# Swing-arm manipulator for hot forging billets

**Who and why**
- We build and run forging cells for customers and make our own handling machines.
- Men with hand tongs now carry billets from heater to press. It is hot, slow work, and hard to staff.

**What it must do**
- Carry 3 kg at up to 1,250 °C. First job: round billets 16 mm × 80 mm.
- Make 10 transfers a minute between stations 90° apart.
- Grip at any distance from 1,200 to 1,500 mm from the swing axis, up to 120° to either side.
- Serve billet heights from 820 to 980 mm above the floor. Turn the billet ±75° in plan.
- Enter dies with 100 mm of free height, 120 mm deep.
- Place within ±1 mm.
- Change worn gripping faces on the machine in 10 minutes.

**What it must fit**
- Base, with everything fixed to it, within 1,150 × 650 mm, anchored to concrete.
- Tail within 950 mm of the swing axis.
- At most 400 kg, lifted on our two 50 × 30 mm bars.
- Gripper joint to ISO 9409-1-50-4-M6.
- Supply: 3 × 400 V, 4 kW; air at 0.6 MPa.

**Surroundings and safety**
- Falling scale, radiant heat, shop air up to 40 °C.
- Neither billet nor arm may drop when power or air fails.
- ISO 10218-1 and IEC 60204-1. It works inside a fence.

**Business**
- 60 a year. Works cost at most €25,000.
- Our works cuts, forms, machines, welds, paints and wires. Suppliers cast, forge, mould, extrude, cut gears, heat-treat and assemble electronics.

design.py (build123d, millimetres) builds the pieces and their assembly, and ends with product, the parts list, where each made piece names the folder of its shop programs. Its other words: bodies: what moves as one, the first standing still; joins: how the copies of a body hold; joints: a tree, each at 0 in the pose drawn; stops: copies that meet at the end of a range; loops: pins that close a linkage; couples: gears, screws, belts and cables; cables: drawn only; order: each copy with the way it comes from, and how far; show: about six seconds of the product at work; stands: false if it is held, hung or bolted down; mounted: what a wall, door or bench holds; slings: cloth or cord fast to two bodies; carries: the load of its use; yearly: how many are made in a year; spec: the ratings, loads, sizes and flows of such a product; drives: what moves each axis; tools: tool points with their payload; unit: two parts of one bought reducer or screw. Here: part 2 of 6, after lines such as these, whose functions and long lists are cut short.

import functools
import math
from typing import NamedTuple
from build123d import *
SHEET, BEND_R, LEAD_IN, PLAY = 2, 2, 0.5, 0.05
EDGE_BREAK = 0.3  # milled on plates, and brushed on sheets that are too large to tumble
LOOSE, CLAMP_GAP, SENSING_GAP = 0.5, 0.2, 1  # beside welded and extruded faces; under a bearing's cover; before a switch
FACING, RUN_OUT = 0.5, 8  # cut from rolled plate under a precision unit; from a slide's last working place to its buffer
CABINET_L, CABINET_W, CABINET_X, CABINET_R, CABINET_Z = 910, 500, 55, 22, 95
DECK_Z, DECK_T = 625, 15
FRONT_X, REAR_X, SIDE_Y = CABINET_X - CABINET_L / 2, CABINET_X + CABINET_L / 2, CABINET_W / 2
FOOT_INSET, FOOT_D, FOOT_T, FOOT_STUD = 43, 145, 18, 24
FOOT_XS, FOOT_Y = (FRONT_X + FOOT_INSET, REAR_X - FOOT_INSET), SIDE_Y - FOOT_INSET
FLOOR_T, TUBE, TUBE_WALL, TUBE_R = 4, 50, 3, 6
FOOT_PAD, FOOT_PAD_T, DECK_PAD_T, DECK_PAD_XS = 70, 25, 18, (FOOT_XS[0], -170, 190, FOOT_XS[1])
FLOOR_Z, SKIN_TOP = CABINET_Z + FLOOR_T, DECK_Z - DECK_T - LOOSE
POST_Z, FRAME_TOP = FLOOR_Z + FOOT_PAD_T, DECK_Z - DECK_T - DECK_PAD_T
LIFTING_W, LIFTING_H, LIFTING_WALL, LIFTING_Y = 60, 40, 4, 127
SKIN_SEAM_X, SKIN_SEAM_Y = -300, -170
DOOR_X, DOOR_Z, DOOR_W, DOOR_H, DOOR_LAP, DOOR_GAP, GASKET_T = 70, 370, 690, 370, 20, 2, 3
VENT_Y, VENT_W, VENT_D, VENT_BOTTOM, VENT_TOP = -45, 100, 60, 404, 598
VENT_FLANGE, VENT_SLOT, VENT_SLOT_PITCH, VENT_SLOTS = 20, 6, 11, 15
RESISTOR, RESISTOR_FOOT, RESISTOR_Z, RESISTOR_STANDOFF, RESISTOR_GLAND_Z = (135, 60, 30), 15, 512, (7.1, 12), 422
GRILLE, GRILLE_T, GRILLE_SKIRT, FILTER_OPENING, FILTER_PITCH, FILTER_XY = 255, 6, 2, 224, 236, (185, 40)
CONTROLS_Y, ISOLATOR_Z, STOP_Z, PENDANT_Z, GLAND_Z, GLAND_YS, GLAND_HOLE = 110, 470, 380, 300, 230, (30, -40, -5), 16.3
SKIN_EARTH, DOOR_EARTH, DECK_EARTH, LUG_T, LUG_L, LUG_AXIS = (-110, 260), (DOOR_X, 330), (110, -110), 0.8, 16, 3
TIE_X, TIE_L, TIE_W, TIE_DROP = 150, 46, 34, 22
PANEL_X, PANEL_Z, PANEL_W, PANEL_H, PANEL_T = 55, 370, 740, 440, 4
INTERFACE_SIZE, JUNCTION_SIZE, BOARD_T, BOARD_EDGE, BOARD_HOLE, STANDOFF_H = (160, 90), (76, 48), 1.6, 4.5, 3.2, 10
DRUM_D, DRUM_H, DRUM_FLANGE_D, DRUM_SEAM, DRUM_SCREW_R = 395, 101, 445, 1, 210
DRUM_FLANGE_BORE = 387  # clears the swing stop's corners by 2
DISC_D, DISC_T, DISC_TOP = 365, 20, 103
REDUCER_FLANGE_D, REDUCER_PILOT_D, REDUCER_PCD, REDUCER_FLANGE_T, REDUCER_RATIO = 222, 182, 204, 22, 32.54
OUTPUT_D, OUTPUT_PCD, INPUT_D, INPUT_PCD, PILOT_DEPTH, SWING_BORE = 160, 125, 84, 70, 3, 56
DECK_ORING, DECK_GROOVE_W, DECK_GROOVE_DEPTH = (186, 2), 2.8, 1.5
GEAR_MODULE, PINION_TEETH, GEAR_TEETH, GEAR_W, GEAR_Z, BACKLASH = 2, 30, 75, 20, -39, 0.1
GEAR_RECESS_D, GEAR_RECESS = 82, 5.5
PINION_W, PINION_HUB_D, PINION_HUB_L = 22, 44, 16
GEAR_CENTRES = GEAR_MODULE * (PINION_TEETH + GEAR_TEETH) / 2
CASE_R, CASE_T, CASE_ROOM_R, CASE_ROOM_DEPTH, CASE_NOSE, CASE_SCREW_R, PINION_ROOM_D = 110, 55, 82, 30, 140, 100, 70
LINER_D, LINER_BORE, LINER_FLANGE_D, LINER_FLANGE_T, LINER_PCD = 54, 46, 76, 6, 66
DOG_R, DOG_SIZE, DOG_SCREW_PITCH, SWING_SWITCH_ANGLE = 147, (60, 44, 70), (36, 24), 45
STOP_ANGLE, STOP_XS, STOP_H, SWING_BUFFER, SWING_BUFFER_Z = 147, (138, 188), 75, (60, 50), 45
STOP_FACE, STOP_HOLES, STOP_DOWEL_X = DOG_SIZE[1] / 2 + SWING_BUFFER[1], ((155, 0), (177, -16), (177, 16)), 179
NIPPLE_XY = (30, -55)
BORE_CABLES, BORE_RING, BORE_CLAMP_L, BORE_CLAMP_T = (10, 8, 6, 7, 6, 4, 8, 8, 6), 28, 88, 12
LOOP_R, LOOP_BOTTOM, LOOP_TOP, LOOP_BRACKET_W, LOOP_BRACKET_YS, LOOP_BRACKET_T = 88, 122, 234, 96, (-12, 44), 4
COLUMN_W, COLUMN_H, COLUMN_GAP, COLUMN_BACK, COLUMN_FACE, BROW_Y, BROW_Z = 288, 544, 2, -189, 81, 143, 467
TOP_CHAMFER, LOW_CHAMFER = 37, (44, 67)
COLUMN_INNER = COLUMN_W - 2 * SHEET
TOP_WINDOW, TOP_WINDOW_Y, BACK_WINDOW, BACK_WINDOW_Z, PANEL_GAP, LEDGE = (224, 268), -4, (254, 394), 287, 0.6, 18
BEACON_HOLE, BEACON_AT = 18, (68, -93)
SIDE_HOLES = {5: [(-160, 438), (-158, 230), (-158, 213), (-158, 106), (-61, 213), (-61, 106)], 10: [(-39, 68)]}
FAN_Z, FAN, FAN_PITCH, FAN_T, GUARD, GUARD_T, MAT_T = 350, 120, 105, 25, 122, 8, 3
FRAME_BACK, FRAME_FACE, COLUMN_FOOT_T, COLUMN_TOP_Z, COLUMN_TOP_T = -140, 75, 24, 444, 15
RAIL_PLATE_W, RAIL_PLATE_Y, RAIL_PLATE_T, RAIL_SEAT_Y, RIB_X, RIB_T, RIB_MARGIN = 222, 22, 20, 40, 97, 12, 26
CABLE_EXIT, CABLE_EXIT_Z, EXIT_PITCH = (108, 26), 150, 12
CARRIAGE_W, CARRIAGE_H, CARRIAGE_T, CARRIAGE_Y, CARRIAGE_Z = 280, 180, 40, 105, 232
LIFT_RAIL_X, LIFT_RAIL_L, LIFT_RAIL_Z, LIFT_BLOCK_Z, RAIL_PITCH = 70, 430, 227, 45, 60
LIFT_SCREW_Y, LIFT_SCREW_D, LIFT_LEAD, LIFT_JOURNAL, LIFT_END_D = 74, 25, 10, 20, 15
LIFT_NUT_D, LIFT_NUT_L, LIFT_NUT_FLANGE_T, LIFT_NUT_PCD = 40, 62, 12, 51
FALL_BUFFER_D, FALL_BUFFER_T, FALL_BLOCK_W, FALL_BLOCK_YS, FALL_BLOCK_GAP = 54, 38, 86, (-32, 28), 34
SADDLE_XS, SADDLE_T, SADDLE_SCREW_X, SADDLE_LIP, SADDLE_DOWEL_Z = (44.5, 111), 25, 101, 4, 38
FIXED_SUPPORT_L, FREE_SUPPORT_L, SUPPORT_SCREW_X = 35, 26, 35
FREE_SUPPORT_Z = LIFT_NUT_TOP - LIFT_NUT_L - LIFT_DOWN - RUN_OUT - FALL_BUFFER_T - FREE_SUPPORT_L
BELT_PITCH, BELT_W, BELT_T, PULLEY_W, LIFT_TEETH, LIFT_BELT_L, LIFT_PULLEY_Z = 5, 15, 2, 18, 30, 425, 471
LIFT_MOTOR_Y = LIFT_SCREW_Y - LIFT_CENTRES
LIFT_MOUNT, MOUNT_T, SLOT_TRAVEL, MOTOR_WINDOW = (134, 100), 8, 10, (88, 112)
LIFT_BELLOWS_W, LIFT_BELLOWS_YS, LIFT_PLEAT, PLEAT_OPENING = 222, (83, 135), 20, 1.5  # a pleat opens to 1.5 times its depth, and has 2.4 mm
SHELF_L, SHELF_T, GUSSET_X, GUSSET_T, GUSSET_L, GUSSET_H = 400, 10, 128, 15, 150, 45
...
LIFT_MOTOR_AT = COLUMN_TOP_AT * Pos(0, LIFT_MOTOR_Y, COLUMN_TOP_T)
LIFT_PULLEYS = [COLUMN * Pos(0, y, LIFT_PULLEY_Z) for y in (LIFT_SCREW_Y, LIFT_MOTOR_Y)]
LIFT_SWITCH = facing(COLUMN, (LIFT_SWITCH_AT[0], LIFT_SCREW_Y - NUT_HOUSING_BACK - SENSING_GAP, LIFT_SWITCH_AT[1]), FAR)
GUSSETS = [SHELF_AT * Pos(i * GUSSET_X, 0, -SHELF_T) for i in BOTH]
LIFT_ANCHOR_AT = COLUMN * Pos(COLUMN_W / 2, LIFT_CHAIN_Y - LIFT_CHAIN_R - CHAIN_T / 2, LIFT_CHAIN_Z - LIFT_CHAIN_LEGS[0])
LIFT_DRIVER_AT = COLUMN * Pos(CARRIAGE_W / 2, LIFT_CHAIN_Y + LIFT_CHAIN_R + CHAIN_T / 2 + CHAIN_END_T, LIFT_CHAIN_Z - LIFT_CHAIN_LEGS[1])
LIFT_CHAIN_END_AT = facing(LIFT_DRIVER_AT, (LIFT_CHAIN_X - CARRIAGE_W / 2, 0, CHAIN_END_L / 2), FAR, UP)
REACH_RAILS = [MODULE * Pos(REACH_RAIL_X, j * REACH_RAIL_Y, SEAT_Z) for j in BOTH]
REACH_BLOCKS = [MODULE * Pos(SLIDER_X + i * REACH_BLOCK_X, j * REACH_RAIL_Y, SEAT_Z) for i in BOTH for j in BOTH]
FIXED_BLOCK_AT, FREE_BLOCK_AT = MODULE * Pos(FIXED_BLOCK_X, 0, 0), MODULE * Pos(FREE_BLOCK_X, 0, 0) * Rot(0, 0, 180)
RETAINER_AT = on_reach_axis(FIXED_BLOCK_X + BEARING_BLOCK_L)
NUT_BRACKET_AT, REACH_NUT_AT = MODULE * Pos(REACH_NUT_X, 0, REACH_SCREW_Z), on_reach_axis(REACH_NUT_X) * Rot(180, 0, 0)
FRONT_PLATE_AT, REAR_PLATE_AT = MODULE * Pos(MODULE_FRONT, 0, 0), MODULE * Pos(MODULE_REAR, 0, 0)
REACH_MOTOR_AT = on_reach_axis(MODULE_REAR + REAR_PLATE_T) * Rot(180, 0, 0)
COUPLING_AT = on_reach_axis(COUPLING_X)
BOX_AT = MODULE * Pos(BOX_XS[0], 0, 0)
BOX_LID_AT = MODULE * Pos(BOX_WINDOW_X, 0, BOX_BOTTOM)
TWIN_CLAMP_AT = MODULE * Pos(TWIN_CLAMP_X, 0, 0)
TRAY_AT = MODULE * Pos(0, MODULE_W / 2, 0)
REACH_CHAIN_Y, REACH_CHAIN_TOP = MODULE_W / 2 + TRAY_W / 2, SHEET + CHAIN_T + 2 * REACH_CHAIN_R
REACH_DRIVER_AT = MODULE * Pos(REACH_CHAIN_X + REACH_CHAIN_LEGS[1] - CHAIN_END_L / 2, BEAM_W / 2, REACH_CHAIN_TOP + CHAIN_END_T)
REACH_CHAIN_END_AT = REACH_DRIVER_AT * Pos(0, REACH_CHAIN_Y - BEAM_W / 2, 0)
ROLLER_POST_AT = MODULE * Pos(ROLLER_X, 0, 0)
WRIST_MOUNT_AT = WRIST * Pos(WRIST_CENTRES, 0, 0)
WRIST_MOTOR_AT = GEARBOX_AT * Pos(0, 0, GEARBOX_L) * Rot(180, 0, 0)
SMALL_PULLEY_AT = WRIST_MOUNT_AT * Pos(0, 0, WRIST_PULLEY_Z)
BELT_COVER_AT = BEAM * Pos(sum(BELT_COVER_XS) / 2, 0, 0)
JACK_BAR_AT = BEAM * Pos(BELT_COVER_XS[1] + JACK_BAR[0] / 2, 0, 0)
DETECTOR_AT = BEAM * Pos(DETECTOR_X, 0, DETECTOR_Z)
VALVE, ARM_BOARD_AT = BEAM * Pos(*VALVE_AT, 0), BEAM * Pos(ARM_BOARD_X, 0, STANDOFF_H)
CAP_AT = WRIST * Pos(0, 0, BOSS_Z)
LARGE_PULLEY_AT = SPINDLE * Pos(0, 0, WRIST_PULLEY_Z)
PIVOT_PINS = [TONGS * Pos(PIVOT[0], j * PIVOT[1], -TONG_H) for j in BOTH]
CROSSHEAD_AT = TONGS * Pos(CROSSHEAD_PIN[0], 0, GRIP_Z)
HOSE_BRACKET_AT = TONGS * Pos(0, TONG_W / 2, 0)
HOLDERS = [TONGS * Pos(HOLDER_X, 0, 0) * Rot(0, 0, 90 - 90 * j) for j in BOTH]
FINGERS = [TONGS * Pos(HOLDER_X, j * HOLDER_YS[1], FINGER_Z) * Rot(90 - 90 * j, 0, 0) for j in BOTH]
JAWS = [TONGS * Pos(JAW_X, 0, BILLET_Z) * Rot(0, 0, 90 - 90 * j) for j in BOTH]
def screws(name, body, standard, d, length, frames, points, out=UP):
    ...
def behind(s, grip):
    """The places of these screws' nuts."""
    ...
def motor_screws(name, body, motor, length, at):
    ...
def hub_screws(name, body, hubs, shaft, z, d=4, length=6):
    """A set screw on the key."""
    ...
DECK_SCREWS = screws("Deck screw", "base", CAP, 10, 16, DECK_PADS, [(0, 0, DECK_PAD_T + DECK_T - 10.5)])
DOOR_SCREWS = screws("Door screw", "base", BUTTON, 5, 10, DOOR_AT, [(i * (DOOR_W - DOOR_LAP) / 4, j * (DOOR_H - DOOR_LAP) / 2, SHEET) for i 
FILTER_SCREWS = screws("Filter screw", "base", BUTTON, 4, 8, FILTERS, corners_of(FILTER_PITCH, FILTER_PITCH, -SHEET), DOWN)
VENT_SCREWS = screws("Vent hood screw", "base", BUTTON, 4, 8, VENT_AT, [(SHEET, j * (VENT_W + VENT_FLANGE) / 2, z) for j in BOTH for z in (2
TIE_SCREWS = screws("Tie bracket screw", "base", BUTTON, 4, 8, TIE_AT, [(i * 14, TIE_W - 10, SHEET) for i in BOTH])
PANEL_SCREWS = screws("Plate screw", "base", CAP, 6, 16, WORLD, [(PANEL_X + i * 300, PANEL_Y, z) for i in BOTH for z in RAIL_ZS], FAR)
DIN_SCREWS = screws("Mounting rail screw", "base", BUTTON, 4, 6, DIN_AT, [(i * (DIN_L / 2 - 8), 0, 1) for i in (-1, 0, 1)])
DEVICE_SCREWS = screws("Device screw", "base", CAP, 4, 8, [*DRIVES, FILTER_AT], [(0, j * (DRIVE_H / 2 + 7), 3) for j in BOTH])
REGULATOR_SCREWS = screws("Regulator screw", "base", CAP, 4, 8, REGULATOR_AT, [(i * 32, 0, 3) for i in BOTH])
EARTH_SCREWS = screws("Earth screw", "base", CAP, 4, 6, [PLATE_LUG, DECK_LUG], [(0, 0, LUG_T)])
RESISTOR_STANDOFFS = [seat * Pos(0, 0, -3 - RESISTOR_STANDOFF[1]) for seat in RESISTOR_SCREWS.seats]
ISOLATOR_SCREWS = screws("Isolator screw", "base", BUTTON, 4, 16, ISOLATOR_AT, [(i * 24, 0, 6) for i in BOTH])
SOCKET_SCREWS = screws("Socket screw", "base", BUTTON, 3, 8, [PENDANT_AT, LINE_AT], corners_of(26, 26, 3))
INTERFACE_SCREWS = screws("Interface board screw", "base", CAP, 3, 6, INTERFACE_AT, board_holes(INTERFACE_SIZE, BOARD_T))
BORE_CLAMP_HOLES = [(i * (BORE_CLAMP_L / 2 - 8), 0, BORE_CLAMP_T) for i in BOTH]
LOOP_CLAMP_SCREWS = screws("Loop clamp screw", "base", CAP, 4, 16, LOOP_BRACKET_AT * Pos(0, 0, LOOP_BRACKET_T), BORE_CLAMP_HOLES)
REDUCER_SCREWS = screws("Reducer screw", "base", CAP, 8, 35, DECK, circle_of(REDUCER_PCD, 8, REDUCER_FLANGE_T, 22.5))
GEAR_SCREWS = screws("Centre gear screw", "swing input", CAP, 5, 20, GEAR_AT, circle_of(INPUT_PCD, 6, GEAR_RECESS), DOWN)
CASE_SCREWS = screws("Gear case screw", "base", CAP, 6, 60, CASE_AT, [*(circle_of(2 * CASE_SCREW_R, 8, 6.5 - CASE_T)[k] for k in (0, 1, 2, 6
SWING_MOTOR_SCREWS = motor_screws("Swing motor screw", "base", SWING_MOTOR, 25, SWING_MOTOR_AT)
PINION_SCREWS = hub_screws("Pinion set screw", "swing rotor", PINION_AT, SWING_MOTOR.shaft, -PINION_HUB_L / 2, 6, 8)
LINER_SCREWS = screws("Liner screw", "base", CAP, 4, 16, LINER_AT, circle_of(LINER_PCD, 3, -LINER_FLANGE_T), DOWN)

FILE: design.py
STOP_SCREWS = screws("Swing stop screw", "base", CAP, 12, 40, DECK, [(*at, -DECK_T) for at in STOP_HOLES], DOWN)
DRUM_SCREWS = screws("Drum screw", "base", BUTTON, 5, 10, DRUMS, [circle_of(2 * DRUM_SCREW_R, 1, SHEET, a)[0] for a in (5, 90, 175)])
DISC_SCREWS = screws("Disc screw", "column", CAP, 10, 25, COLUMN, circle_of(OUTPUT_PCD, 8, -10.5, 22.5))
DOG_SCREWS = screws("Dog screw", "column", CAP, 10, 30, DOG_AT, corners_of(*DOG_SCREW_PITCH, DISC_T - 10.5))

FOOT_SCREWS = screws("Column screw", "column", CAP, 10, 40, COLUMN, [(i * x, y, COLUMN_FOOT_T) for i in BOTH for x, y in ((60, -122), (126, -60), (126, 58))])
COLUMN_EARTH_SCREWS = screws("Column earth screw", "column", CAP, 4, 6, COLUMN_LUGS, [(0, 0, LUG_T)])
BORE_CLAMP_SCREWS = screws("Bore clamp screw", "column", CAP, 4, 20, BORE_CLAMP_AT, BORE_CLAMP_HOLES)
TOP_SCREWS = screws("Top plate screw", "column", CAP, 6, 25, COLUMN_TOP_AT, [(i * x, y, COLUMN_TOP_T) for i in BOTH for x, y in ((RIB_X + RIB_T / 2, -100), (RIB_X + RIB_T / 2, -30), (48, 31), (92, 31))])
LIFT_RAIL_SCREWS = screws("Lift rail screw", "column", CAP, 6, 25, LIFT_RAILS, [(x, 0, LIFT_GUIDE.rail_h - LIFT_GUIDE.sunk) for x in rail_holes(LIFT_RAIL_L)])
FIXED_SUPPORT_SCREWS = screws("Fixed support screw", "column", CAP, 8, 55, FIXED_SUPPORT_AT, [(i * SUPPORT_SCREW_X, 7, z) for i in BOTH for z in (8, FIXED_SUPPORT_L - 8)], FAR)
FREE_SUPPORT_SCREWS = screws("Free support screw", "column", CAP, 8, 55, FREE_SUPPORT_AT, [(i * SUPPORT_SCREW_X, 7, FREE_SUPPORT_L / 2) for i in BOTH], FAR)
FALL_BLOCK_SCREWS = screws("Fall block screw", "column", CAP, 6, 30, LIFT_AXIS, [(i * SUPPORT_SCREW_X, 18, FREE_SUPPORT_Z - 6.5) for i in BOTH])
LIFT_MOTOR_SCREWS = motor_screws("Lift motor screw", "column", LIFT_MOTOR, 16, LIFT_MOTOR_AT)
LIFT_MOUNT_SCREWS = screws("Lift mount screw", "column", CAP, 6, 20, LIFT_MOTOR_AT, corners_of(LIFT_MOUNT[0] - 22, LIFT_MOUNT[1] - 30, MOUNT_T))
SCREW_PULLEY_SCREWS = hub_screws("Screw pulley set screw", "lift screw", LIFT_PULLEYS[0], LIFT_END_D, PULLEY_W + 3.5)
MOTOR_PULLEY_SCREWS = hub_screws("Motor pulley set screw", "lift rotor", LIFT_PULLEYS[1], LIFT_MOTOR.shaft, PULLEY_W + 3.5)
SHELL_SCREWS = screws("Shell screw", "column", BUTTON, 4, 10, COLUMN, [(i * COLUMN_W / 2, y, z) for i in BOTH for y, z in ((60, 16), (-114, 16), (60, COLUMN_TOP_Z + COLUMN_TOP_T / 2))], [FORWARD] * 3 + [REARWARD] * 3)
TOP_PANEL_SCREWS = screws("Top panel screw", "column", BUTTON, 4, 6, TOP_PANEL_AT, corners_of(174, TOP_WINDOW[1] - LEDGE, SHEET))
BACK_PANEL_SCREWS = screws("Back panel screw", "column", BUTTON, 4, 6, BACK_PANEL_AT, corners_of(BACK_WINDOW[0] - LEDGE, 310, SHEET))
GUARD_SCREWS = screws("Fan guard screw", "column", BUTTON, 4, 40, GUARD_AT, corners_of(FAN_PITCH, FAN_PITCH, GUARD_T - 3))
COLUMN_BOARD_SCREWS = screws("Column board screw", "column", CAP, 3, 6, COLUMN_BOARD_AT, board_holes(JUNCTION_SIZE, BOARD_T))
ANCHOR_SCREWS = screws("Chain anchor screw", "column", BUTTON, 4, 8, LIFT_ANCHOR_AT, [(BRACKET_T, -26, z) for z in (7, CHAIN_END_L - 7)], REARWARD)
LIFT_CHAIN_SCREWS = screws("Lift chain screw", "column", BUTTON, 4, 8, LIFT_ANCHOR_AT, [(LIFT_CHAIN_X - COLUMN_W / 2 + i * chain_screw_pitch(LIFT_CHAIN_W) / 2, -BRACKET_T, CHAIN_END_L / 2) for i in BOTH], NEAR)

LIFT_BLOCK_SCREWS = screws("Lift block screw", "carriage", CAP, 6, 25, LIFT_BLOCKS, corners_of(*LIFT_GUIDE.holes, LIFT_GUIDE.height + SADDLE_T - 6.5))
LIFT_NUT_SCREWS = screws("Lift nut screw", "carriage", CAP, 6, 25, LIFT_NUT_AT, circle_of(LIFT_NUT_PCD, 4, LIFT_NUT_FLANGE_T, 45))
SADDLE_SCREWS = screws("Saddle screw", "carriage", CAP, 8, 55, CARRIAGE, [(i * SADDLE_SCREW_X, CARRIAGE_T - 9, z) for i in BOTH for z in (-76, 0, 76)], FAR)
NUT_HOUSING_SCREWS = screws("Nut housing screw", "carriage", CAP, 8, 45, CARRIAGE, [(i * 33, CARRIAGE_T - 9, k * 12) for i in BOTH for k in BOTH], FAR)
GUSSET_SCREWS = screws("Gusset screw", "carriage", CAP, 8, 45, GUSSETS, [(0, 9 - CARRIAGE_T, z) for z in (-9, -26)], NEAR)
LIFT_DRIVER_SCREWS = screws("Lift driver screw", "carriage", BUTTON, 4, 10, LIFT_DRIVER_AT, [(BRACKET_T, -24, z) for z in (7, CHAIN_END_L - 7)], REARWARD)
LIFT_END_SCREWS = screws("Lift chain end screw", "carriage", BUTTON, 4, 8, LIFT_CHAIN_END_AT, [(0, j * chain_screw_pitch(LIFT_CHAIN_W) / 2, BRACKET_T) for j in BOTH])
MODULE_SCREWS = screws("Module screw", "carriage", CAP, 6, 20, MODULE, [(x, j * MODULE_SCREW_Y, -SHELF_T) for x in (-175, -60, 60, 175) for j in BOTH], DOWN)
REACH_RAIL_SCREWS = screws("Reach rail screw", "carriage", CAP, 5, 16, REACH_RAILS, [(x, 0, REACH_GUIDE.rail_h - REACH_GUIDE.sunk) for x in rail_holes(REACH_RAIL_L)])
BLOCK_HOLES = [(x, j * 36, BEARING_BLOCK_TOP - 8) for x in (8, BEARING_BLOCK_L - 8) for j in BOTH]
FIXED_BLOCK_SCREWS = screws("Fixed block screw", "carriage", CAP, 5, 30, FIXED_BLOCK_AT, BLOCK_HOLES)
FREE_BLOCK_SCREWS = screws("Free block screw", "carriage", CAP, 5, 30, FREE_BLOCK_AT, BLOCK_HOLES)
RETAINER_SCREWS = screws("Retainer screw", "carriage", CAP, 4, 12, RETAINER_AT, corners_of(RETAINER_PITCH, RETAINER_PITCH, RETAINER_T))
END_HOLES = [(j * 56, z) for j in BOTH for z in (6, 30.5)]
FRONT_PLATE_SCREWS = screws("Front plate screw", "carriage", CAP, 5, 20, FRONT_PLATE_AT, [(5.5 - FRONT_PLATE_T, y, z) for y, z in END_HOLES], FORWARD)
REAR_PLATE_SCREWS = screws("Rear plate screw", "carriage", CAP, 5, 30, REAR_PLATE_AT, [(REAR_PLATE_T - 18, y, z) for y, z in END_HOLES], REARWARD)
REACH_MOTOR_SCREWS = motor_screws("Reach motor screw", "carriage", REACH_MOTOR, 20, REACH_MOTOR_AT)
COUPLING_SCREW_SCREWS = hub_screws("Coupling set screw", "reach screw", COUPLING_AT, REACH_END_D, 10, 5, 12)
COUPLING_MOTOR_SCREWS = hub_screws("Coupling motor set screw", "reach screw", COUPLING_AT, REACH_MOTOR.shaft, 37, 5, 8)
BOX_SCREWS = screws("Box screw", "carriage", BUTTON, 4, 8, BOX_AT, [(6, MODULE_W / 2 + SHEET, z) for z in (-4, 48, 68)], FAR)
BOX_LID_SCREWS = screws("Box lid screw", "carriage", BUTTON, 4, 8, BOX_LID_AT, corners_of(BOX_WINDOW[0], BOX_WINDOW[1] + BOX_LID_LAP[1], -SHEET), DOWN)
TRAY_SCREWS = screws("Tray screw", "carriage", BUTTON, 4, 8, TRAY_AT, [(x, SHEET, 18) for x in (-400, -240, -80, 100)], FAR)
REACH_CHAIN_SCREWS = screws("Reach chain screw", "carriage", BUTTON, 4, 6, MODULE, [(REACH_CHAIN_X + REACH_CHAIN_LEGS[0] - CHAIN_END_L / 2, REACH_CHAIN_Y + j * chain_screw_pitch(REACH_CHAIN_W) / 2, 0) for j in BOTH], DOWN)
ROLLER_FOOT_SCREWS = screws("Roller foot screw", "carriage", CAP, 6, 16, MODULE, [(MODULE_FRONT - FRONT_PLATE_T / 2, j * 16, 6.5 - ROLLER_FOOT_T) for j in BOTH], DOWN)
ROLLER_HEEL_SCREWS = screws("Roller heel screw", "carriage", CAP, 6, 12, MODULE, [(MODULE_FRONT + 16, j * 16, 6.5 - ROLLER_FOOT_T) for j in BOTH], DOWN)
TWIN_CLAMP_SCREWS = screws("Twin clamp screw", "carriage", CAP, 4, 30, TWIN_CLAMP_AT, [(0, j * 19, -TWIN_CLAMP_H) for j in BOTH], DOWN)
ROLLER_POST_SCREWS = screws("Roller post screw", "carriage", CAP, 6, 16, ROLLER_POST_AT, [(i * 14, ROLLER_POST[1] / 2, 6.5 - ROLLER_FOOT_T) for i in BOTH], DOWN)

REACH_BLOCK_SCREWS = screws("Reach block screw", "beam", CAP, 5, 25, REACH_BLOCKS, corners_of(*REACH_GUIDE.holes, REACH_GUIDE.height + 19.5))
REACH_NUT_SCREWS = screws("Reach nut screw", "beam", CAP, 6, 20, REACH_NUT_AT, circle_of(REACH_NUT_PCD, 4, REACH_NUT_FLANGE_T, 45))
NUT_BRACKET_SCREWS = screws("Nut bracket screw", "beam", CAP, 5, 30, MODULE, [(REACH_NUT_X + x, j * 16, SEAT_Z + REACH_GUIDE.height + 21) for x in (23, 37) for j in BOTH])
BEAM_SCREWS = screws("Beam screw", "beam", CAP, 8, 20, BEAM, [(x, j * 36, BEAM_WALL - BEAM_H) for x in BEAM_SCREW_XS for j in BOTH])
REACH_DRIVER_SCREWS = screws("Reach driver screw", "beam", BUTTON, 4, 8, REACH_DRIVER_AT, [(i * 8, BRACKET_T, 14) for i in BOTH], FAR)

REACH_END_SCREWS = screws("Reach chain end screw", "beam", BUTTON, 4, 8, REACH_CHAIN_END_AT, [(0, j * chain_screw_pitch(REACH_CHAIN_W) / 2, BRACKET_T) for j in BOTH])
GEARBOX_SCREWS = screws("Gearbox screw", "beam", CAP, 5, 10, WRIST_MOUNT_AT, circle_of(GEARBOX_PCD, 4, 5.2, 45), DOWN)
WRIST_MOTOR_SCREWS = motor_screws("Wrist motor screw", "beam", WRIST_MOTOR, 16, WRIST_MOTOR_AT)
WRIST_MOUNT_SCREWS = screws("Wrist mount screw", "beam", CAP, 5, 14, WRIST_MOUNT_AT, corners_of(*WRIST_MOUNT_PITCH, MOUNT_T))
SMALL_PULLEY_SCREWS = hub_screws("Small pulley set screw", "wrist output", SMALL_PULLEY_AT, GEARBOX_SHAFT, WRIST_PULLEY_W + 3.5, 4, 5)
BELT_COVER_SCREWS = screws("Belt cover screw", "beam", BUTTON, 4, 6, BELT_COVER_AT, [(0, j * (BELT_COVER_W / 2 - 5), SHEET) for j in BOTH])
JACK_BAR_SCREWS = screws("Jack bar screw", "beam", CAP, 5, 16, JACK_BAR_AT, [(0, j * WRIST_MOUNT_PITCH[1] / 2, JACK_BAR[2]) for j in BOTH])
JACK_SCREWS = screws("Jack screw", "beam", GRUB, 5, 25, WRIST_MOUNT_AT, [(-WRIST_MOUNT[0] / 2 - 25, 0, JACK_BAR[2] / 2)], FORWARD)
DUCT_FRONT_SCREWS = screws("Duct front screw", "beam", CAP, 4, 16, BEAM, [(DUCT_XS[0] + 6, 0, TIP_T - 8)])
DUCT_REAR_SCREWS = screws("Duct rear screw", "beam", CAP, 4, 10, BEAM, [(DUCT_XS[1] - 9, -9, 0)])
DUCT_NUTS = [nut for s in (DUCT_FRONT_SCREWS, DUCT_REAR_SCREWS) for nut in behind(s, within(BEAM, s.seats)[0].position.Z + BEAM_WALL + DUCT_WALL)]
HOOD_SCREWS = screws("Hood screw", "beam", BUTTON, 4, 6, BEAM, [(x, j * 34, SHEET) for x in (HOOD_XS[0] - 13, HOOD_XS[2] + 13) for j in BOTH])
REAR_HOOD_SCREWS = screws("Rear hood screw", "beam", BUTTON, 4, 6, BEAM, [(x, j * 34, SHEET) for x in (REAR_HOOD_XS[0] - 13, REAR_HOOD_XS[2] + 13) for j in BOTH])
DETECTOR_SCREWS = screws("Detector screw", "beam", BUTTON, 3, 8, DETECTOR_AT, [(0, -HOOD_W / 2, k * 9) for k in BOTH], NEAR)
VALVE_SCREWS = screws("Valve screw", "beam", CAP, 4, 35, VALVE, [(i * 24, 0, 30) for i in BOTH])
ARM_BOARD_SCREWS = screws("Arm board screw", "beam", CAP, 3, 6, ARM_BOARD_AT, board_holes(JUNCTION_SIZE, BOARD_T))
TIP_SCREWS = screws("Tip plate screw", "beam", CAP, 5, 16, WRIST, [(TIP_TAIL - 12 - 52 * i, j * 36, TIP_T - 5.5) for i in range(3) for j in (-1, 0, 1)])


def band_holes(nose_angle, z):
    return [*((x, j * (NOSE_R - BAND_WALL / 2), z) for x in (0, 66) for j in BOTH), *(circle_of(2 * NOSE_R - BAND_WALL, 1, z, 180 + j * nose_angle)[0] for j in BOTH)]


BAND_SCREWS = screws("Band screw", "beam", CAP, 4, 20, WRIST, band_holes(7.5, TIP_T - 4.5))
HOUSING_SCREWS = screws("Wrist housing screw", "beam", CAP, 4, 20, WRIST, band_holes(30, 4.5 - BAND_H - HOUSING_T), DOWN)
STOP_BAR_SCREWS = screws("Stop bar screw", "beam", CAP, 5, 20, WRIST, [(47, j * 40, TIP_T - 5.5) for j in BOTH])
CAP_SCREWS = screws("Bearing cap screw", "beam", CAP, 4, 16, CAP_AT, circle_of(CAP_PCD, 4, 4.5 - CAP_T, 45), DOWN)

SWIVEL_DOG = screws("Swivel dog", "tongs", CAP, SWIVEL_DOG_D, 20, LARGE_PULLEY_AT, [(-SWIVEL_DOG_R, 0, WRIST_PULLEY_W)])
TOOL_SCREWS = screws("Tool screw", "tongs", CAP, 6, 20, TONGS, circle_of(TOOL_PCD, 4, 6.5 - TONG_TOP_T, 45), DOWN)
TONG_SCREWS = screws("Tong screw", "tongs", CAP, 5, 50, TONGS, [(sum(TONG_POST_XS) / 2, j * 21, 5 - TONG_H) for j in BOTH], DOWN)
PIVOT_SCREWS = screws("Pivot screw", "tongs", CAP, 5, 12, PIVOT_PINS, [(0, 0, TONG_H - 5.5)])
POST_SCREWS = screws("Post screw", "tongs", CAP, 4, 12, TONGS, [(sum(TONG_POST_XS) / 2, j * 10, 4.5 - TONG_H) for j in BOTH], DOWN)
CYLINDER_SCREWS = screws("Cylinder screw", "tongs", CAP, 4, 16, TONGS, [(TONG_POST_XS[0] + 4.5, j * 12, GRIP_Z) for j in BOTH], FORWARD)
HOSE_BRACKET_SCREWS = screws("Hose bracket screw", "tongs", CAP, 4, 10, HOSE_BRACKET_AT, [(x, BRACKET_T, -TONG_TOP_T / 2) for x in (-8, 8)], FAR)
CROSSHEAD_SCREWS = screws("Crosshead screw", "piston", CAP, 8, 25, CROSSHEAD_AT, [(-PIN_BOSS_D / 2, 0, 0)], FORWARD)
HOLDER_SCREWS = screws("Holder screw", "fingers", CAP, 5, 16, HOLDERS, [(i * FINGER_SCREW_PITCH / 2, HOLDER_YS[1] - 5.5, GRIP_Z) for i in BOTH], FAR)
FINGER_SCREWS = screws("Finger screw", "fingers", CAP, 5, 16, FINGERS, [(i * FINGER_SCREW_PITCH / 2, FINGER_T - 5.5, 0) for i in BOTH], FAR)
JAW_SCREWS = screws("Jaw screw", "fingers", CAP, 5, 16, JAWS, [(i * FINGER_SCREW_PITCH / 2, HOLDER_YS[1] - JAW_T + 7 - JAW_WASHER[2], FINGER_Z - BILLET_Z) for i in BOTH], NEAR)

# ---------------------------------------------------------------- features

CUT = Mode.SUBTRACT
ON_BASE = (Align.CENTER, Align.CENTER, Align.MIN)


def outline(*corners):
    """A face through corners (u, v), or (u, v, radius) where the corner is round."""
    face = Face(Wire.make_polygon([c[:2] for c in corners]))
    for radius in {c[2] for c in corners if len(c) > 2}:
        face = face.fillet_2d(radius, [face.vertices().sort_by_distance(c[:2])[0] for c in corners if c[2:] == (radius,)])
    return face


def mirrored(*corners):
    """The corners of one half, and then those of the other."""
    return [*corners, *((-c[0], *c[1:]) for c in reversed(corners))]


def bent(*corners, t=SHEET):
    """The section of a bent sheet that lies to the right of the way through the corners; a third number is the bend's inside radius."""
    points = [Vector(c[0], c[1]) for c in corners]
    ways = [(b - a).normalized() for a, b in zip(points, points[1:])]
    near, far = [], []
    for corner, point, before, after in zip(corners, points, [ways[0], *ways], [*ways, ways[-1]]):
        across = point + Vector(before.Y + after.Y, -before.X - after.X) * (t / (1 + before.dot(after)))
        turn, r = before.cross(after).Z, corner[2] if len(corner) > 2 else max(BEND_R, t)
        radii = ((r + t,), (r,)) if turn < -0.01 else ((r,), (r + t,)) if turn > 0.01 else ((), ())
        near.append((point.X, point.Y, *radii[0]))
        far.append((across.X, across.Y, *radii[1]))
    return outline(*near, *reversed(far))


def block(xs, ys, zs, mode=Mode.ADD):
    with Locations((min(xs), min(ys), min(zs))):
        Box(abs(xs[1] - xs[0]), abs(ys[1] - ys[0]), abs(zs[1] - zs[0]), align=Align.MIN, mode=mode)


def span(size, middle=0):
    return middle - size / 2, middle + size / 2


def barrel(d, z0, z1, *places, mode=Mode.ADD):
    """A cylinder from z0 to z1 along the z axis of each place."""
    with Locations(*[(p if isinstance(p, Location) else Pos(*p)) * Pos(0, 0, min(z0, z1)) for p in places or [(0, 0)]]):
        Cylinder(d / 2, abs(z1 - z0), align=ON_BASE, mode=mode)


def turned(*profile, place=WORLD, mode=Mode.ADD):
    """A body of revolution through points (diameter, z)."""
    revolve(place * (Plane.XZ * outline(*[(d / 2, z) for d, z in profile])), Axis(place), mode=mode)


def seat(d, depth, place=WORLD):
    """A bore with a lead-in, down from a face at the place."""
    turned((0, 0), (d + 2 * LEAD_IN, 0), (d, -LEAD_IN), (d, -depth), (0, -depth), place=place, mode=CUT)


def clear(at, *sets):
    """Clearance holes under the heads."""
    for s in sets:
        barrel(CLEARANCE[s.d], -s.length, 0, *within(at, s.seats), mode=CUT)


def sunk(at, *sets, depth=20):
    """Clearance holes with counterbores."""
    clear(at, *sets)
    for s in sets:
        barrel(COUNTERBORE[s.d], 0, depth, *within(at, s.seats), mode=CUT)


def tapped(at, *sets, past=None):
    """Threads, with room past the screws' tips for the tap's lead."""
    for s in sets:
        barrel(s.d, -s.length - (math.ceil(3.5 * PITCH[s.d]) if past is None else past), 0, *within(at, s.seats), mode=CUT)


def clinched(at, *sets):
    """Holes for self-clinching nuts."""
    for s in sets:
        barrel(CLINCH[s.d][0], -s.length, 0, *within(at, s.seats), mode=CUT)


def standoff_holes(at, board_screws, depth=9):
    barrel(3, -BOARD_T - STANDOFF_H - depth, -BOARD_T - STANDOFF_H, *within(at, board_screws.seats), mode=CUT)


def stud_hole(at, stud):
    barrel(4, 0, SHEET, *within(at, [stud]), mode=CUT)


def dowel_holes(at, d, z0, z1, dowels):
    """Reamed holes; z runs along each dowel from its first end."""
    barrel(d, z0, z1, *within(at, dowels), mode=CUT)


def break_edges(plate):
    """The outline of a plate, on its top and its underside."""
    faces = plate.faces().sort_by(Axis.Z)
    chamfer(faces[0].outer_wire().edges() + faces[-1].outer_wire().edges(), EDGE_BREAK)


def break_mouths(plate, screw):
    """The counterbores for this size of screw, on a plate's top."""
    rims = plate.faces().sort_by(Axis.Z)[-1].edges().filter_by(GeomType.CIRCLE)
    chamfer(rims.filter_by(lambda rim: math.isclose(2 * rim.radius, COUNTERBORE[screw])), LEAD_IN)


def brush(sheet):
    """Breaks the cut edges on both sides. Holes that follow stay sharp, as clinch nuts and studs need them."""
    across = lambda edge: math.isclose(edge.length, SHEET)
    cuts = sheet.faces().filter_by(lambda face: any(map(across, face.edges())) and face.area < SHEET * face.outer_wire().length / 2)
    chamfer(cuts.edges().filter_by(across, reverse=True), EDGE_BREAK)


def keyway(shaft, z0, z1):
    barrel(shaft, z0, z1, mode=CUT)
    block((0, shaft / 2 + KEYS[shaft][1] + KEY_ROOM), span(KEYS[shaft][0]), (z0, z1), CUT)


def key(shaft, z0, z1):
    block((0, shaft / 2 + KEYS[shaft][1]), span(KEYS[shaft][0]), (z0, z1))


def teeth(count):
    """A 20 degree involute gear's outline, with a tooth on the x axis."""
    pitch_r, pressure = GEAR_MODULE * count / 2, math.radians(20)
    base_r, tip_r, root_r = pitch_r * math.cos(pressure), pitch_r + GEAR_MODULE, pitch_r - 1.25 * GEAR_MODULE
    involute = lambda r: math.tan(math.acos(min(base_r / r, 1))) - math.acos(min(base_r / r, 1))
    half = lambda r: (math.pi * GEAR_MODULE / 2 - BACKLASH) / (2 * pitch_r) + involute(pitch_r) - involute(r)
    at = lambda r, angle: (r * math.cos(angle), r * math.sin(angle))
    radii, edges = [root_r + (tip_r - root_r) * k / 4 for k in range(5)], []
    for k in range(count):
        middle, step = 2 * math.pi * k / count, 2 * math.pi / count
        rise, fall = [at(r, middle - half(r)) for r in radii], [at(r, middle + half(r)) for r in reversed(radii)]
        edges += [Edge.make_spline(rise), Edge.make_three_point_arc(rise[-1], at(tip_r, middle), fall[0]), Edge.make_spline(fall)]
        edges.append(Edge.make_three_point_arc(fall[-1], at(root_r, middle + step / 2), at(root_r, middle + step - half(root_r))))
    return Face(Wire(edges))


def box_tube(plane, w, h, wall, r, length):
    with BuildSketch(plane) as section:
        RectangleRounded(w, h, r)
        RectangleRounded(w - 2 * wall, h - 2 * wall, r - wall, mode=CUT)
    extrude(section.sketch, amount=length / 2, both=True)


# ---------------------------------------------------------------- cabinet


def make_floor():
    with BuildPart() as floor:
        with BuildSketch():
            RectangleRounded(CABINET_L - 2 * SHEET, CABINET_W - 2 * SHEET, CABINET_R - SHEET)
            with GridLocations(FOOT_XS[1] - FOOT_XS[0], 2 * FOOT_Y, 2, 2):
                Circle(FOOT_STUD / 2 + 1, mode=CUT)
        extrude(amount=FLOOR_T)
    return floor.part


def make_foot_pad():
    with BuildPart() as pad:
        with BuildSketch():
            RectangleRounded(FOOT_PAD, FOOT_PAD, 8)
        extrude(amount=FOOT_PAD_T)
        Hole(FOOT_STUD / 2)
    return pad.part


def make_deck_pad():
    with BuildPart() as pad:
        with BuildSketch():
            RectangleRounded(2 * (FOOT_INSET - SHEET), 2 * (FOOT_INSET - SHEET), CABINET_R - SHEET)
        extrude(amount=DECK_PAD_T)
        Hole(DECK_SCREWS.d / 2)
    return pad.part


def make_post():
    with BuildPart() as post:
        box_tube(Plane.XY, TUBE, TUBE, TUBE_WALL, TUBE_R, FRAME_TOP - POST_Z)
    return post.part


def make_long_rail():
    with BuildPart() as rail:
        box_tube(Plane.YZ, TUBE, TUBE, TUBE_WALL, TUBE_R, FOOT_XS[1] - FOOT_XS[0] - TUBE)
        barrel(9, -PANEL_SCREWS.length, 0, *within(LONG_RAILS[0], PANEL_SCREWS.seats), mode=CUT)  # for rivet nuts
    return rail.part


def make_cross_rail():
    with BuildPart() as rail:
        box_tube(Plane.XZ, TUBE, TUBE, TUBE_WALL, TUBE_R, 2 * FOOT_Y - TUBE)
    return rail.part


def make_lifting_tube():
    with BuildPart() as tube:
        box_tube(Plane.YZ, LIFTING_W, LIFTING_H, LIFTING_WALL, TUBE_R, CABINET_L - 2 * SHEET)
    return tube.part


def lifting_openings(x):
    with BuildSketch(Plane.YZ.offset(x)) as openings:
        with Locations(*[(j * LIFTING_Y, FLOOR_Z + LIFTING_H / 2) for j in BOTH]):
            RectangleRounded(LIFTING_W - 2 * LIFTING_WALL, LIFTING_H - 2 * LIFTING_WALL, TUBE_R - LIFTING_WALL)
    extrude(openings.sketch, amount=SHEET, both=True, mode=CUT)


def make_front_skin(brushed=True):
    r = CABINET_R - SHEET
    with BuildPart() as skin:
        with BuildSketch(Plane.XY.offset(CABINET_Z)):
            add(bent((REAR_X, SKIN_SEAM_Y), (REAR_X, -SIDE_Y, r), (FRONT_X, -SIDE_Y, r), (FRONT_X, SIDE_Y, r), (SKIN_SEAM_X, SIDE_Y)))
        extrude(amount=SKIN_TOP - CABINET_Z)
        lifting_openings(FRONT_X)
        if brushed:
            brush(skin)
    return skin.part


def make_rear_skin(brushed=True):
    with BuildPart() as skin:
        with BuildSketch(Plane.XY.offset(CABINET_Z)):
            add(bent((SKIN_SEAM_X, SIDE_Y), (REAR_X, SIDE_Y, CABINET_R - SHEET), (REAR_X, SKIN_SEAM_Y)))
        extrude(amount=SKIN_TOP - CABINET_Z)
        lifting_openings(REAR_X)
        with BuildSketch(Plane(DOOR_AT).offset(-DOOR_GAP)):
            RectangleRounded(DOOR_W - 2 * DOOR_LAP, DOOR_H - 2 * DOOR_LAP, 10)
        extrude(amount=-SHEET, mode=CUT)
        if brushed:
            brush(skin)
        for d, places in ((12.3, [ISOLATOR_AT, RESCUE_AT]), (22.3, [STOP_AT, *RELEASES]), (24, [PENDANT_AT, LINE_AT]), (GLAND_HOLE, GLANDS + RESISTOR_GLANDS), (4, [on_rear(*SKIN_EARTH)])):
            barrel(d, -SHEET, 0, *places, mode=CUT)
        barrel(RESISTOR_STANDOFF[0], 0, SHEET, *RESISTOR_STANDOFFS, mode=CUT)
        clear(WORLD, ISOLATOR_SCREWS)
        clinched(WORLD, DOOR_SCREWS, SOCKET_SCREWS, REGULATOR_SCREWS, VENT_SCREWS)
    return skin.part


def make_door():
    with BuildPart() as door:
        with BuildSketch():
            RectangleRounded(DOOR_W, DOOR_H, 10)
            with Locations(*[(j * FILTER_XY[0], j * FILTER_XY[1]) for j in BOTH]):
                RectangleRounded(FILTER_OPENING, FILTER_OPENING, 3, mode=CUT)
        extrude(amount=SHEET)
        brush(door)
        clear(DOOR_AT, DOOR_SCREWS, FILTER_SCREWS)
        stud_hole(DOOR_AT, EARTH_STUDS[1])
    return door.part


def make_vent_hood():
    height, side = VENT_TOP - VENT_BOTTOM - 2 * SHEET, VENT_W / 2
    with BuildPart() as hood:
        with BuildSketch():
            add(bent((SHEET, side + VENT_FLANGE), (SHEET, side), (VENT_D, side), (VENT_D, -side), (SHEET, -side), (SHEET, -side - VENT_FLANGE)))
        extrude(amount=height)
        for plane, length in ((Plane.YZ.offset(VENT_D), VENT_W - 28), (Plane.XZ.shift_origin((VENT_D / 2, 0, 0)), VENT_D - 28)):
            with BuildSketch(plane):
                with Locations((0, height / 2)), GridLocations(0, VENT_SLOT_PITCH, 1, VENT_SLOTS):
                    SlotOverall(length, VENT_SLOT)
            extrude(amount=side, both=True, mode=CUT)
        clear(VENT_AT, VENT_SCREWS)
    return hood.part


def make_vent_lid():
    with BuildPart() as lid:
        with BuildSketch():
            add(outline((0, VENT_W / 2), (VENT_D, VENT_W / 2, BEND_R + SHEET), (VENT_D, -VENT_W / 2, BEND_R + SHEET), (0, -VENT_W / 2)))
        extrude(amount=SHEET)
    return lid.part


def make_electrical_plate():
    with BuildPart() as plate:
        with BuildSketch():
            RectangleRounded(PANEL_W, PANEL_H, 6)
        extrude(amount=-PANEL_T)
        clear(PANEL_AT, PANEL_SCREWS)
        tapped(PANEL_AT, DIN_SCREWS, DEVICE_SCREWS, EARTH_SCREWS)
        standoff_holes(PANEL_AT, INTERFACE_SCREWS)
    return plate.part


def board(size):
    with BuildPart() as bare:
        Box(*size, BOARD_T, align=ON_BASE)
        with Locations(*board_holes(size)):
            Hole(BOARD_HOLE / 2)
    return bare.part


def make_interface_board():
    return board(INTERFACE_SIZE)


def make_junction_board():
    return board(JUNCTION_SIZE)


def make_loop_bracket():
    near, far = LOOP_BRACKET_YS
    with BuildPart() as bracket:
        with BuildSketch(Plane.YZ):
            add(bent((near, LOOP_BRACKET_T), (far, LOOP_BRACKET_T), (far, FLOOR_Z - LOOP_TOP), t=LOOP_BRACKET_T))
        extrude(amount=LOOP_BRACKET_W / 2, both=True)
        with BuildSketch():
            SlotCenterPoint((0, near), (0, 0), BORE_RING + 14)
        extrude(amount=LOOP_BRACKET_T, mode=CUT)
        tapped(LOOP_BRACKET_AT, LOOP_CLAMP_SCREWS)
    return bracket.part


def make_deck():
    """A bead of polyurethane seals it to the skins."""
    with BuildPart() as deck:
        with BuildSketch():
            with Locations((CABINET_X, 0)):
                RectangleRounded(CABINET_L, CABINET_W, CABINET_R)
        extrude(amount=-DECK_T)
        break_edges(deck)
        barrel(REDUCER_FLANGE_D + 2, -FACING, 0, mode=CUT)
        seat(REDUCER_PILOT_D, DECK_T, Pos(0, 0, -FACING))
        with BuildSketch(Plane.XY.offset(-FACING)):
            Circle(DECK_ORING[0] / 2 + DECK_GROOVE_W - 0.4)
            Circle(DECK_ORING[0] / 2 - 0.4, mode=CUT)
        extrude(amount=-DECK_GROOVE_DEPTH, mode=CUT)
        sunk(DECK, DECK_SCREWS)
        break_mouths(deck, DECK_SCREWS.d)
        clear(DECK, STOP_SCREWS)
        tapped(DECK, REDUCER_SCREWS, CASE_SCREWS, DRUM_SCREWS, TIE_SCREWS, EARTH_SCREWS, past=DECK_T)
        dowel_holes(DECK, 6, 0, 30, CASE_DOWELS)
        dowel_holes(DECK, 10, 0, DECK_T, STOP_DOWELS[:1])
        barrel(12, -60, 0, *within(DECK, [SWING_SWITCH_AT]), mode=CUT)
    return deck.part


def make_tie_bracket():
    with BuildPart() as bracket:
        with BuildSketch(Plane.YZ):
            add(bent((-BEND_R - SHEET, -TIE_DROP), (-BEND_R - SHEET, SHEET), (TIE_W, SHEET)))
        extrude(amount=TIE_L / 2, both=True)
        clear(TIE_AT, TIE_SCREWS)
    return bracket.part


# ---------------------------------------------------------------- swing


def make_gear_case():
    """Holds the spur gears' grease; its joints to deck, motor and liner are bedded in liquid gasket."""
    with BuildPart() as case:
        with BuildSketch() as plan:
            Circle(CASE_R)
            with Locations((-GEAR_CENTRES, 0)):
                RectangleRounded(CASE_NOSE, CASE_NOSE, 12)
            fillet(plan.vertices().filter_by(lambda v: abs(math.hypot(v.X, v.Y) - CASE_R) < 0.01 and v.X < 0), 12)
        extrude(amount=-CASE_T)
        barrel(2 * CASE_ROOM_R, -CASE_ROOM_DEPTH, 0, mode=CUT)
        barrel(PINION_ROOM_D, -CASE_T, 0, (-GEAR_CENTRES, 0), mode=CUT)
        seat(SWING_MOTOR.pilot, 4, facing(WORLD, (-GEAR_CENTRES, 0, -CASE_T), DOWN))
        seat(LINER_D, CASE_T, facing(WORLD, (0, 0, -CASE_T), DOWN))
        sunk(CASE_AT, CASE_SCREWS)
        tapped(CASE_AT, SWING_MOTOR_SCREWS, LINER_SCREWS)
        dowel_holes(CASE_AT, 6, -2, CASE_PIN.head, CASE_DOWELS)
        barrel(6, -CASE_T, 0, NIPPLE_XY, mode=CUT)
    return case.part


GEAR_SEAT_Z = GEAR_W - PILOT_DEPTH
GEAR_BORE = [  # its inside corners are eased for the quench
    (INPUT_D + 2 * LEAD_IN, GEAR_W), (INPUT_D, GEAR_W - LEAD_IN), (INPUT_D, GEAR_SEAT_Z + 0.7), (INPUT_D - 1.4, GEAR_SEAT_Z), (SWING_BORE, GEAR_SEAT_Z),
    (SWING_BORE, GEAR_RECESS), (GEAR_RECESS_D - 2, GEAR_RECESS), (GEAR_RECESS_D, GEAR_RECESS - 1), (GEAR_RECESS_D, 0),
]


def make_centre_gear():
    with BuildPart() as gear:
        extrude(teeth(GEAR_TEETH), amount=GEAR_W, dir=UP)
        turned((0, GEAR_W), *GEAR_BORE, (0, 0), mode=CUT)
        clear(GEAR_AT, GEAR_SCREWS)
    return gear.part


def make_pinion():
    with BuildPart() as pinion:
        with BuildSketch():
            add(teeth(PINION_TEETH))
        extrude(amount=PINION_W)
        barrel(PINION_HUB_D, -PINION_HUB_L, 0)
        keyway(SWING_MOTOR.shaft, -PINION_HUB_L, PINION_W)
        seat(SWING_MOTOR.shaft, 2, facing(WORLD, (0, 0, -PINION_HUB_L), DOWN))
        barrel(PINION_SCREWS.d, 0, PINION_HUB_D, facing(WORLD, (0, 0, -PINION_HUB_L / 2), REARWARD), mode=CUT)
    return pinion.part


def make_bore_liner():
    top, d = CASE_T + DECK_T + DISC_TOP, LINER_D - 2 * PLAY
    with BuildPart() as liner:
        turned((LINER_BORE + 2, -LINER_FLANGE_T), (LINER_FLANGE_D, -LINER_FLANGE_T), (LINER_FLANGE_D, 0), (d, 0), (d, top - 1), (d - 2, top), (LINER_BORE + 2, top), (LINER_BORE, top - 1), (LINER_BORE, 1 - LINER_FLANGE_T))
        clear(LINER_AT, LINER_SCREWS)
    return liner.part


def make_swing_stop():
    """A wedge, each face of which stands square to the dog's path."""
    with BuildPart() as stop:
        block(STOP_XS, span(2 * STOP_H), (0, STOP_H))
        for buffer in within(DECK, SWING_BUFFERS):
            split(bisect_by=Plane(buffer), keep=Keep.BOTTOM)
        tapped(DECK, STOP_SCREWS)
        dowel_holes(DECK, 10, 0, 32, STOP_DOWELS[:1])
        barrel(10, -17, 0, *within(DECK, SWING_BUFFERS), mode=CUT)
    return stop.part


def make_swing_dog():
    with BuildPart() as dog:
        block(span(DOG_SIZE[0]), span(DOG_SIZE[1]), (-DOG_SIZE[2], 0))
        tapped(DOG_AT, DOG_SCREWS)
        dowel_holes(DOG_AT, 10, -2, 30, STOP_DOWELS[1:])
    return dog.part


def half_ring(inside, outside, z, height):
    with BuildSketch(Plane.XY.offset(z)) as ring:
        Circle(outside / 2)
        Circle(inside / 2, mode=CUT)
        split(bisect_by=Plane.ZX.offset(DRUM_SEAM / 2))
    extrude(ring.sketch, amount=height)

def make_drum_wall():
    with BuildPart() as wall:
        half_ring(DRUM_D - 2 * SHEET, DRUM_D, SHEET, DRUM_H - 2 * SHEET)
    return wall.part


def make_drum_flange():
    with BuildPart() as flange:
        half_ring(DRUM_FLANGE_BORE, DRUM_FLANGE_D, 0, SHEET)
        break_edges(flange)
        clear(DECK, DRUM_SCREWS)
    return flange.part


def make_drum_rim():
    with BuildPart() as rim:
        half_ring(DISC_D + 4, DRUM_D, DRUM_H - SHEET, SHEET)
        break_edges(rim)
    return rim.part


def make_disc():
    with BuildPart() as disc:
        with BuildSketch():
            Circle(DISC_D / 2)
            Circle(SWING_BORE / 2 + 1, mode=CUT)
        extrude(amount=-DISC_T)
        break_edges(disc)
        seat(OUTPUT_D, PILOT_DEPTH, facing(WORLD, (0, 0, -DISC_T), DOWN))
        sunk(COLUMN, DISC_SCREWS, DOG_SCREWS)
        break_mouths(disc, DISC_SCREWS.d)
        tapped(COLUMN, FOOT_SCREWS, FALL_BLOCK_SCREWS)
        dowel_holes(COLUMN, 8, -DISC_T, DISC_T, COLUMN_DOWELS)
        dowel_holes(COLUMN, 10, 0, 2 * DISC_T, STOP_DOWELS[1:])
    return disc.part


# ---------------------------------------------------------------- column


def frame_plan():
    return outline(*mirrored((COLUMN_INNER / 2 - LOOSE, FRAME_BACK, 6), (COLUMN_INNER / 2 - LOOSE, FRAME_FACE, 6)))


def make_column_foot():
    with BuildPart() as foot:
        with BuildSketch():
            add(frame_plan())
            add(outline(*mirrored((SWING_BORE / 2, -SWING_BORE / 2 - 6, 14), (SWING_BORE / 2, SWING_BORE / 2, 14))), mode=CUT)
            add(outline(*mirrored((RIB_X, RAIL_SEAT_Y - 1, 3), (RIB_X, COLUMN_FACE))), mode=CUT)  # passes the rails and their blocks
        extrude(amount=COLUMN_FOOT_T)
        clear(COLUMN, FOOT_SCREWS)
        tapped(COLUMN, BORE_CLAMP_SCREWS, past=COLUMN_FOOT_T)
        tapped(COLUMN, COLUMN_EARTH_SCREWS)
        tapped(COLUMN, SHELL_SCREWS._replace(seats=[SHELL_SCREWS.seats[k] for k in (0, 1, 3, 4)]))
        dowel_holes(COLUMN, 8, 0, 2 * COLUMN_FOOT_T, COLUMN_DOWELS)
        standoff_holes(COLUMN, COLUMN_BOARD_SCREWS)
    return foot.part


def make_rail_plate():
    height = COLUMN_TOP_Z - COLUMN_FOOT_T
    with BuildPart() as plate:
        block(span(RAIL_PLATE_W), (0, RAIL_PLATE_T), (0, height))
        block(span(2 * LIFT_RAIL_X + LIFT_GUIDE.rail_w), (RAIL_SEAT_Y - RAIL_PLATE_Y, RAIL_PLATE_T), (0, height), CUT)
        tapped(RAIL_PLATE_AT, LIFT_RAIL_SCREWS, FIXED_SUPPORT_SCREWS, FREE_SUPPORT_SCREWS, past=RAIL_PLATE_T)
        tapped(RAIL_PLATE_AT, TOP_SCREWS)
        barrel(CLEARANCE[6], -RAIL_PLATE_T, 0, *CLAMP_HOLES, mode=CUT)  # they hold the plate on the mill, and take cable ties
        barrel(8, -40, 0, *within(RAIL_PLATE_AT, [LIFT_SWITCH]), mode=CUT)
    return plate.part


def make_fall_block():
    """The lift screw's lower support is set down on it before that support's screws are tightened."""
    back, front = FALL_BLOCK_YS
    with BuildPart() as stand:
        with BuildSketch():
            add(outline(*mirrored((FALL_BLOCK_W / 2, back, 2), (FALL_BLOCK_W / 2, front, 4))))
            SlotCenterPoint((0, back), (0, 0), FALL_BLOCK_GAP, mode=CUT)  # clears the bearing
        extrude(amount=FREE_SUPPORT_Z)
        sunk(LIFT_AXIS, FALL_BLOCK_SCREWS)
    return stand.part


def make_rib():
    height, depth = COLUMN_TOP_Z - COLUMN_FOOT_T, RAIL_PLATE_Y - FRAME_BACK - 10
    with BuildPart() as rib:
        with BuildSketch(Plane.YZ):
            add(outline((0, 0), (0, height), (-depth, height), (-depth, 0)))
            with Locations((-depth / 2, height / 2)), GridLocations(0, height / 2 - RIB_MARGIN / 2, 1, 2):
                RectangleRounded(depth - 2 * RIB_MARGIN, height / 2 - 1.5 * RIB_MARGIN, 20, mode=CUT)
        extrude(amount=RIB_T / 2, both=True)
        tapped(RIBS[0], TOP_SCREWS)
    return rib.part


def make_column_top():
    with BuildPart() as top:
        with BuildSketch():
            add(frame_plan())
            with Locations((0, LIFT_MOTOR_Y - 9)):
                RectangleRounded(*MOTOR_WINDOW, 6, mode=CUT)
            with Locations((0, LIFT_SCREW_Y + 10)):
                SlotOverall(58, 38, rotation=90, mode=CUT)
            with Locations((COLUMN_INNER / 2, within(COLUMN, ANCHOR_SCREWS.seats)[0].position.Y)):
                RectangleRounded(12, 24, 4, mode=CUT)  # passes the shell's nuts
        extrude(amount=COLUMN_TOP_T)
        clear(COLUMN_TOP_AT, TOP_SCREWS)
        tapped(COLUMN_TOP_AT, LIFT_MOUNT_SCREWS, SHELL_SCREWS)
    return top.part


def motor_mount(size, pilot, hold_down, at):
    """A plate that slides in slots to tension a belt."""
    with BuildSketch() as plan:
        RectangleRounded(*size, 6)
        with Locations(*[Pos(s.position.X, s.position.Y) for s in within(at, hold_down.seats)]):
            SlotCenterToCenter(SLOT_TRAVEL, CLEARANCE[hold_down.d], rotation=90 * (size == LIFT_MOUNT), mode=CUT)
        Circle(pilot / 2, mode=CUT)
    extrude(plan.sketch, amount=MOUNT_T)


def make_lift_mount():
    with BuildPart() as mount:
        motor_mount(LIFT_MOUNT, LIFT_MOTOR.pilot, LIFT_MOUNT_SCREWS, LIFT_MOTOR_AT)
        seat(LIFT_MOTOR.pilot, 2, facing(WORLD, (0, 0, 0), DOWN))
        tapped(LIFT_MOTOR_AT, LIFT_MOTOR_SCREWS)
    return mount.part


SHELL_WAY = [(COLUMN_BACK + LOW_CHAMFER[0], COLUMN_GAP), (COLUMN_BACK, COLUMN_GAP + LOW_CHAMFER[1]), (COLUMN_BACK, COLUMN_H - TOP_CHAMFER), (COLUMN_BACK + TOP_CHAMFER, COLUMN_H), (BROW_Y, COLUMN_H), (BROW_Y, BROW_Z)]
OUTER_R = BEND_R + SHEET


def make_column_wrap(brushed=True):
    with BuildPart() as wrap:
        with BuildSketch(Plane.YZ):
            add(bent(*SHELL_WAY, (COLUMN_FACE, BROW_Z)))
        extrude(amount=COLUMN_INNER / 2, both=True)
        for at, window in ((TOP_PANEL_AT, TOP_WINDOW), (BACK_PANEL_AT, BACK_WINDOW)):
            with BuildSketch(Plane(COLUMN.inverse() * at)):
                RectangleRounded(*window, 3)
            extrude(amount=SHEET, mode=CUT)
        barrel(64, BROW_Z, BROW_Z + SHEET, (0, LIFT_SCREW_Y), mode=CUT)  # passes the pulley
        if brushed:
            brush(wrap)
    return wrap.part


def column_side(i):
    """A side wall, with a flange that closes the lift's face."""
    flange_top, bend_y = BROW_Z - 4, COLUMN_FACE - OUTER_R
    with BuildSketch(Plane.YZ.offset(i * (COLUMN_W - SHEET) / 2)) as wall:
        add(outline(SHELL_WAY[0], *[(*c, OUTER_R) for c in SHELL_WAY[1:]], (bend_y - 3, BROW_Z), (bend_y - 3, flange_top), (bend_y, flange_top), (bend_y, COLUMN_GAP)))
    extrude(wall.sketch, amount=SHEET / 2, both=True)
    with BuildSketch(Plane.XY.offset(COLUMN_GAP)) as flange:
        add(bent(*[(i * (LIFT_BELLOWS_W / 2 + 2), COLUMN_FACE), (i * COLUMN_W / 2, COLUMN_FACE), (i * COLUMN_W / 2, bend_y - 1)][::i]))
    extrude(flange.sketch, amount=flange_top - COLUMN_GAP)


def make_column_front(brushed=True):
    with BuildPart() as side:
        column_side(-1)
        for d, places in SIDE_HOLES.items():
            barrel(d, -SHEET, 0, *[facing(WORLD, (-COLUMN_W / 2, y, z), FORWARD) for y, z in places], mode=CUT)
        if brushed:
            brush(side)
        clear(COLUMN, SHELL_SCREWS)
    return side.part


def make_column_rear(brushed=True):
    with BuildPart() as side:
        column_side(1)
        with BuildSketch(Plane(COLUMN.inverse() * CABLE_EXIT_AT)):
            SlotOverall(*CABLE_EXIT)
        extrude(amount=-SHEET, mode=CUT)
        if brushed:
            brush(side)
        clear(COLUMN, SHELL_SCREWS)
        clinched(COLUMN, ANCHOR_SCREWS)
        stud_hole(COLUMN, EARTH_STUDS[2])
    return side.part


def ledge(window, lap, panel_screws, at):
    with BuildPart() as frame:
        with BuildSketch():
            RectangleRounded(window[0] + 2 * lap, window[1] + 2 * lap, 3)
            RectangleRounded(window[0] - 2 * LEDGE, window[1] - 2 * LEDGE, 10, mode=CUT)
        extrude(amount=-SHEET)
        clinched(at, panel_screws)
    return frame.part


def make_top_ledge():
    return ledge(TOP_WINDOW, 6, TOP_PANEL_SCREWS, TOP_PANEL_AT)


def make_back_ledge():
    return ledge(BACK_WINDOW, 8, BACK_PANEL_SCREWS, BACK_PANEL_AT)


def make_top_panel():
    with BuildPart() as panel:
        with BuildSketch():
            RectangleRounded(TOP_WINDOW[0] - 2 * PANEL_GAP, TOP_WINDOW[1] - 2 * PANEL_GAP, 3)
            with Locations((BEACON_AT[0], BEACON_AT[1] - TOP_WINDOW_Y)):
                Circle(BEACON_HOLE / 2, mode=CUT)
                with PolarLocations(24, 3, 30):
                    Circle(3.4 / 2, mode=CUT)
        extrude(amount=SHEET)
        clear(TOP_PANEL_AT, TOP_PANEL_SCREWS)
    return panel.part
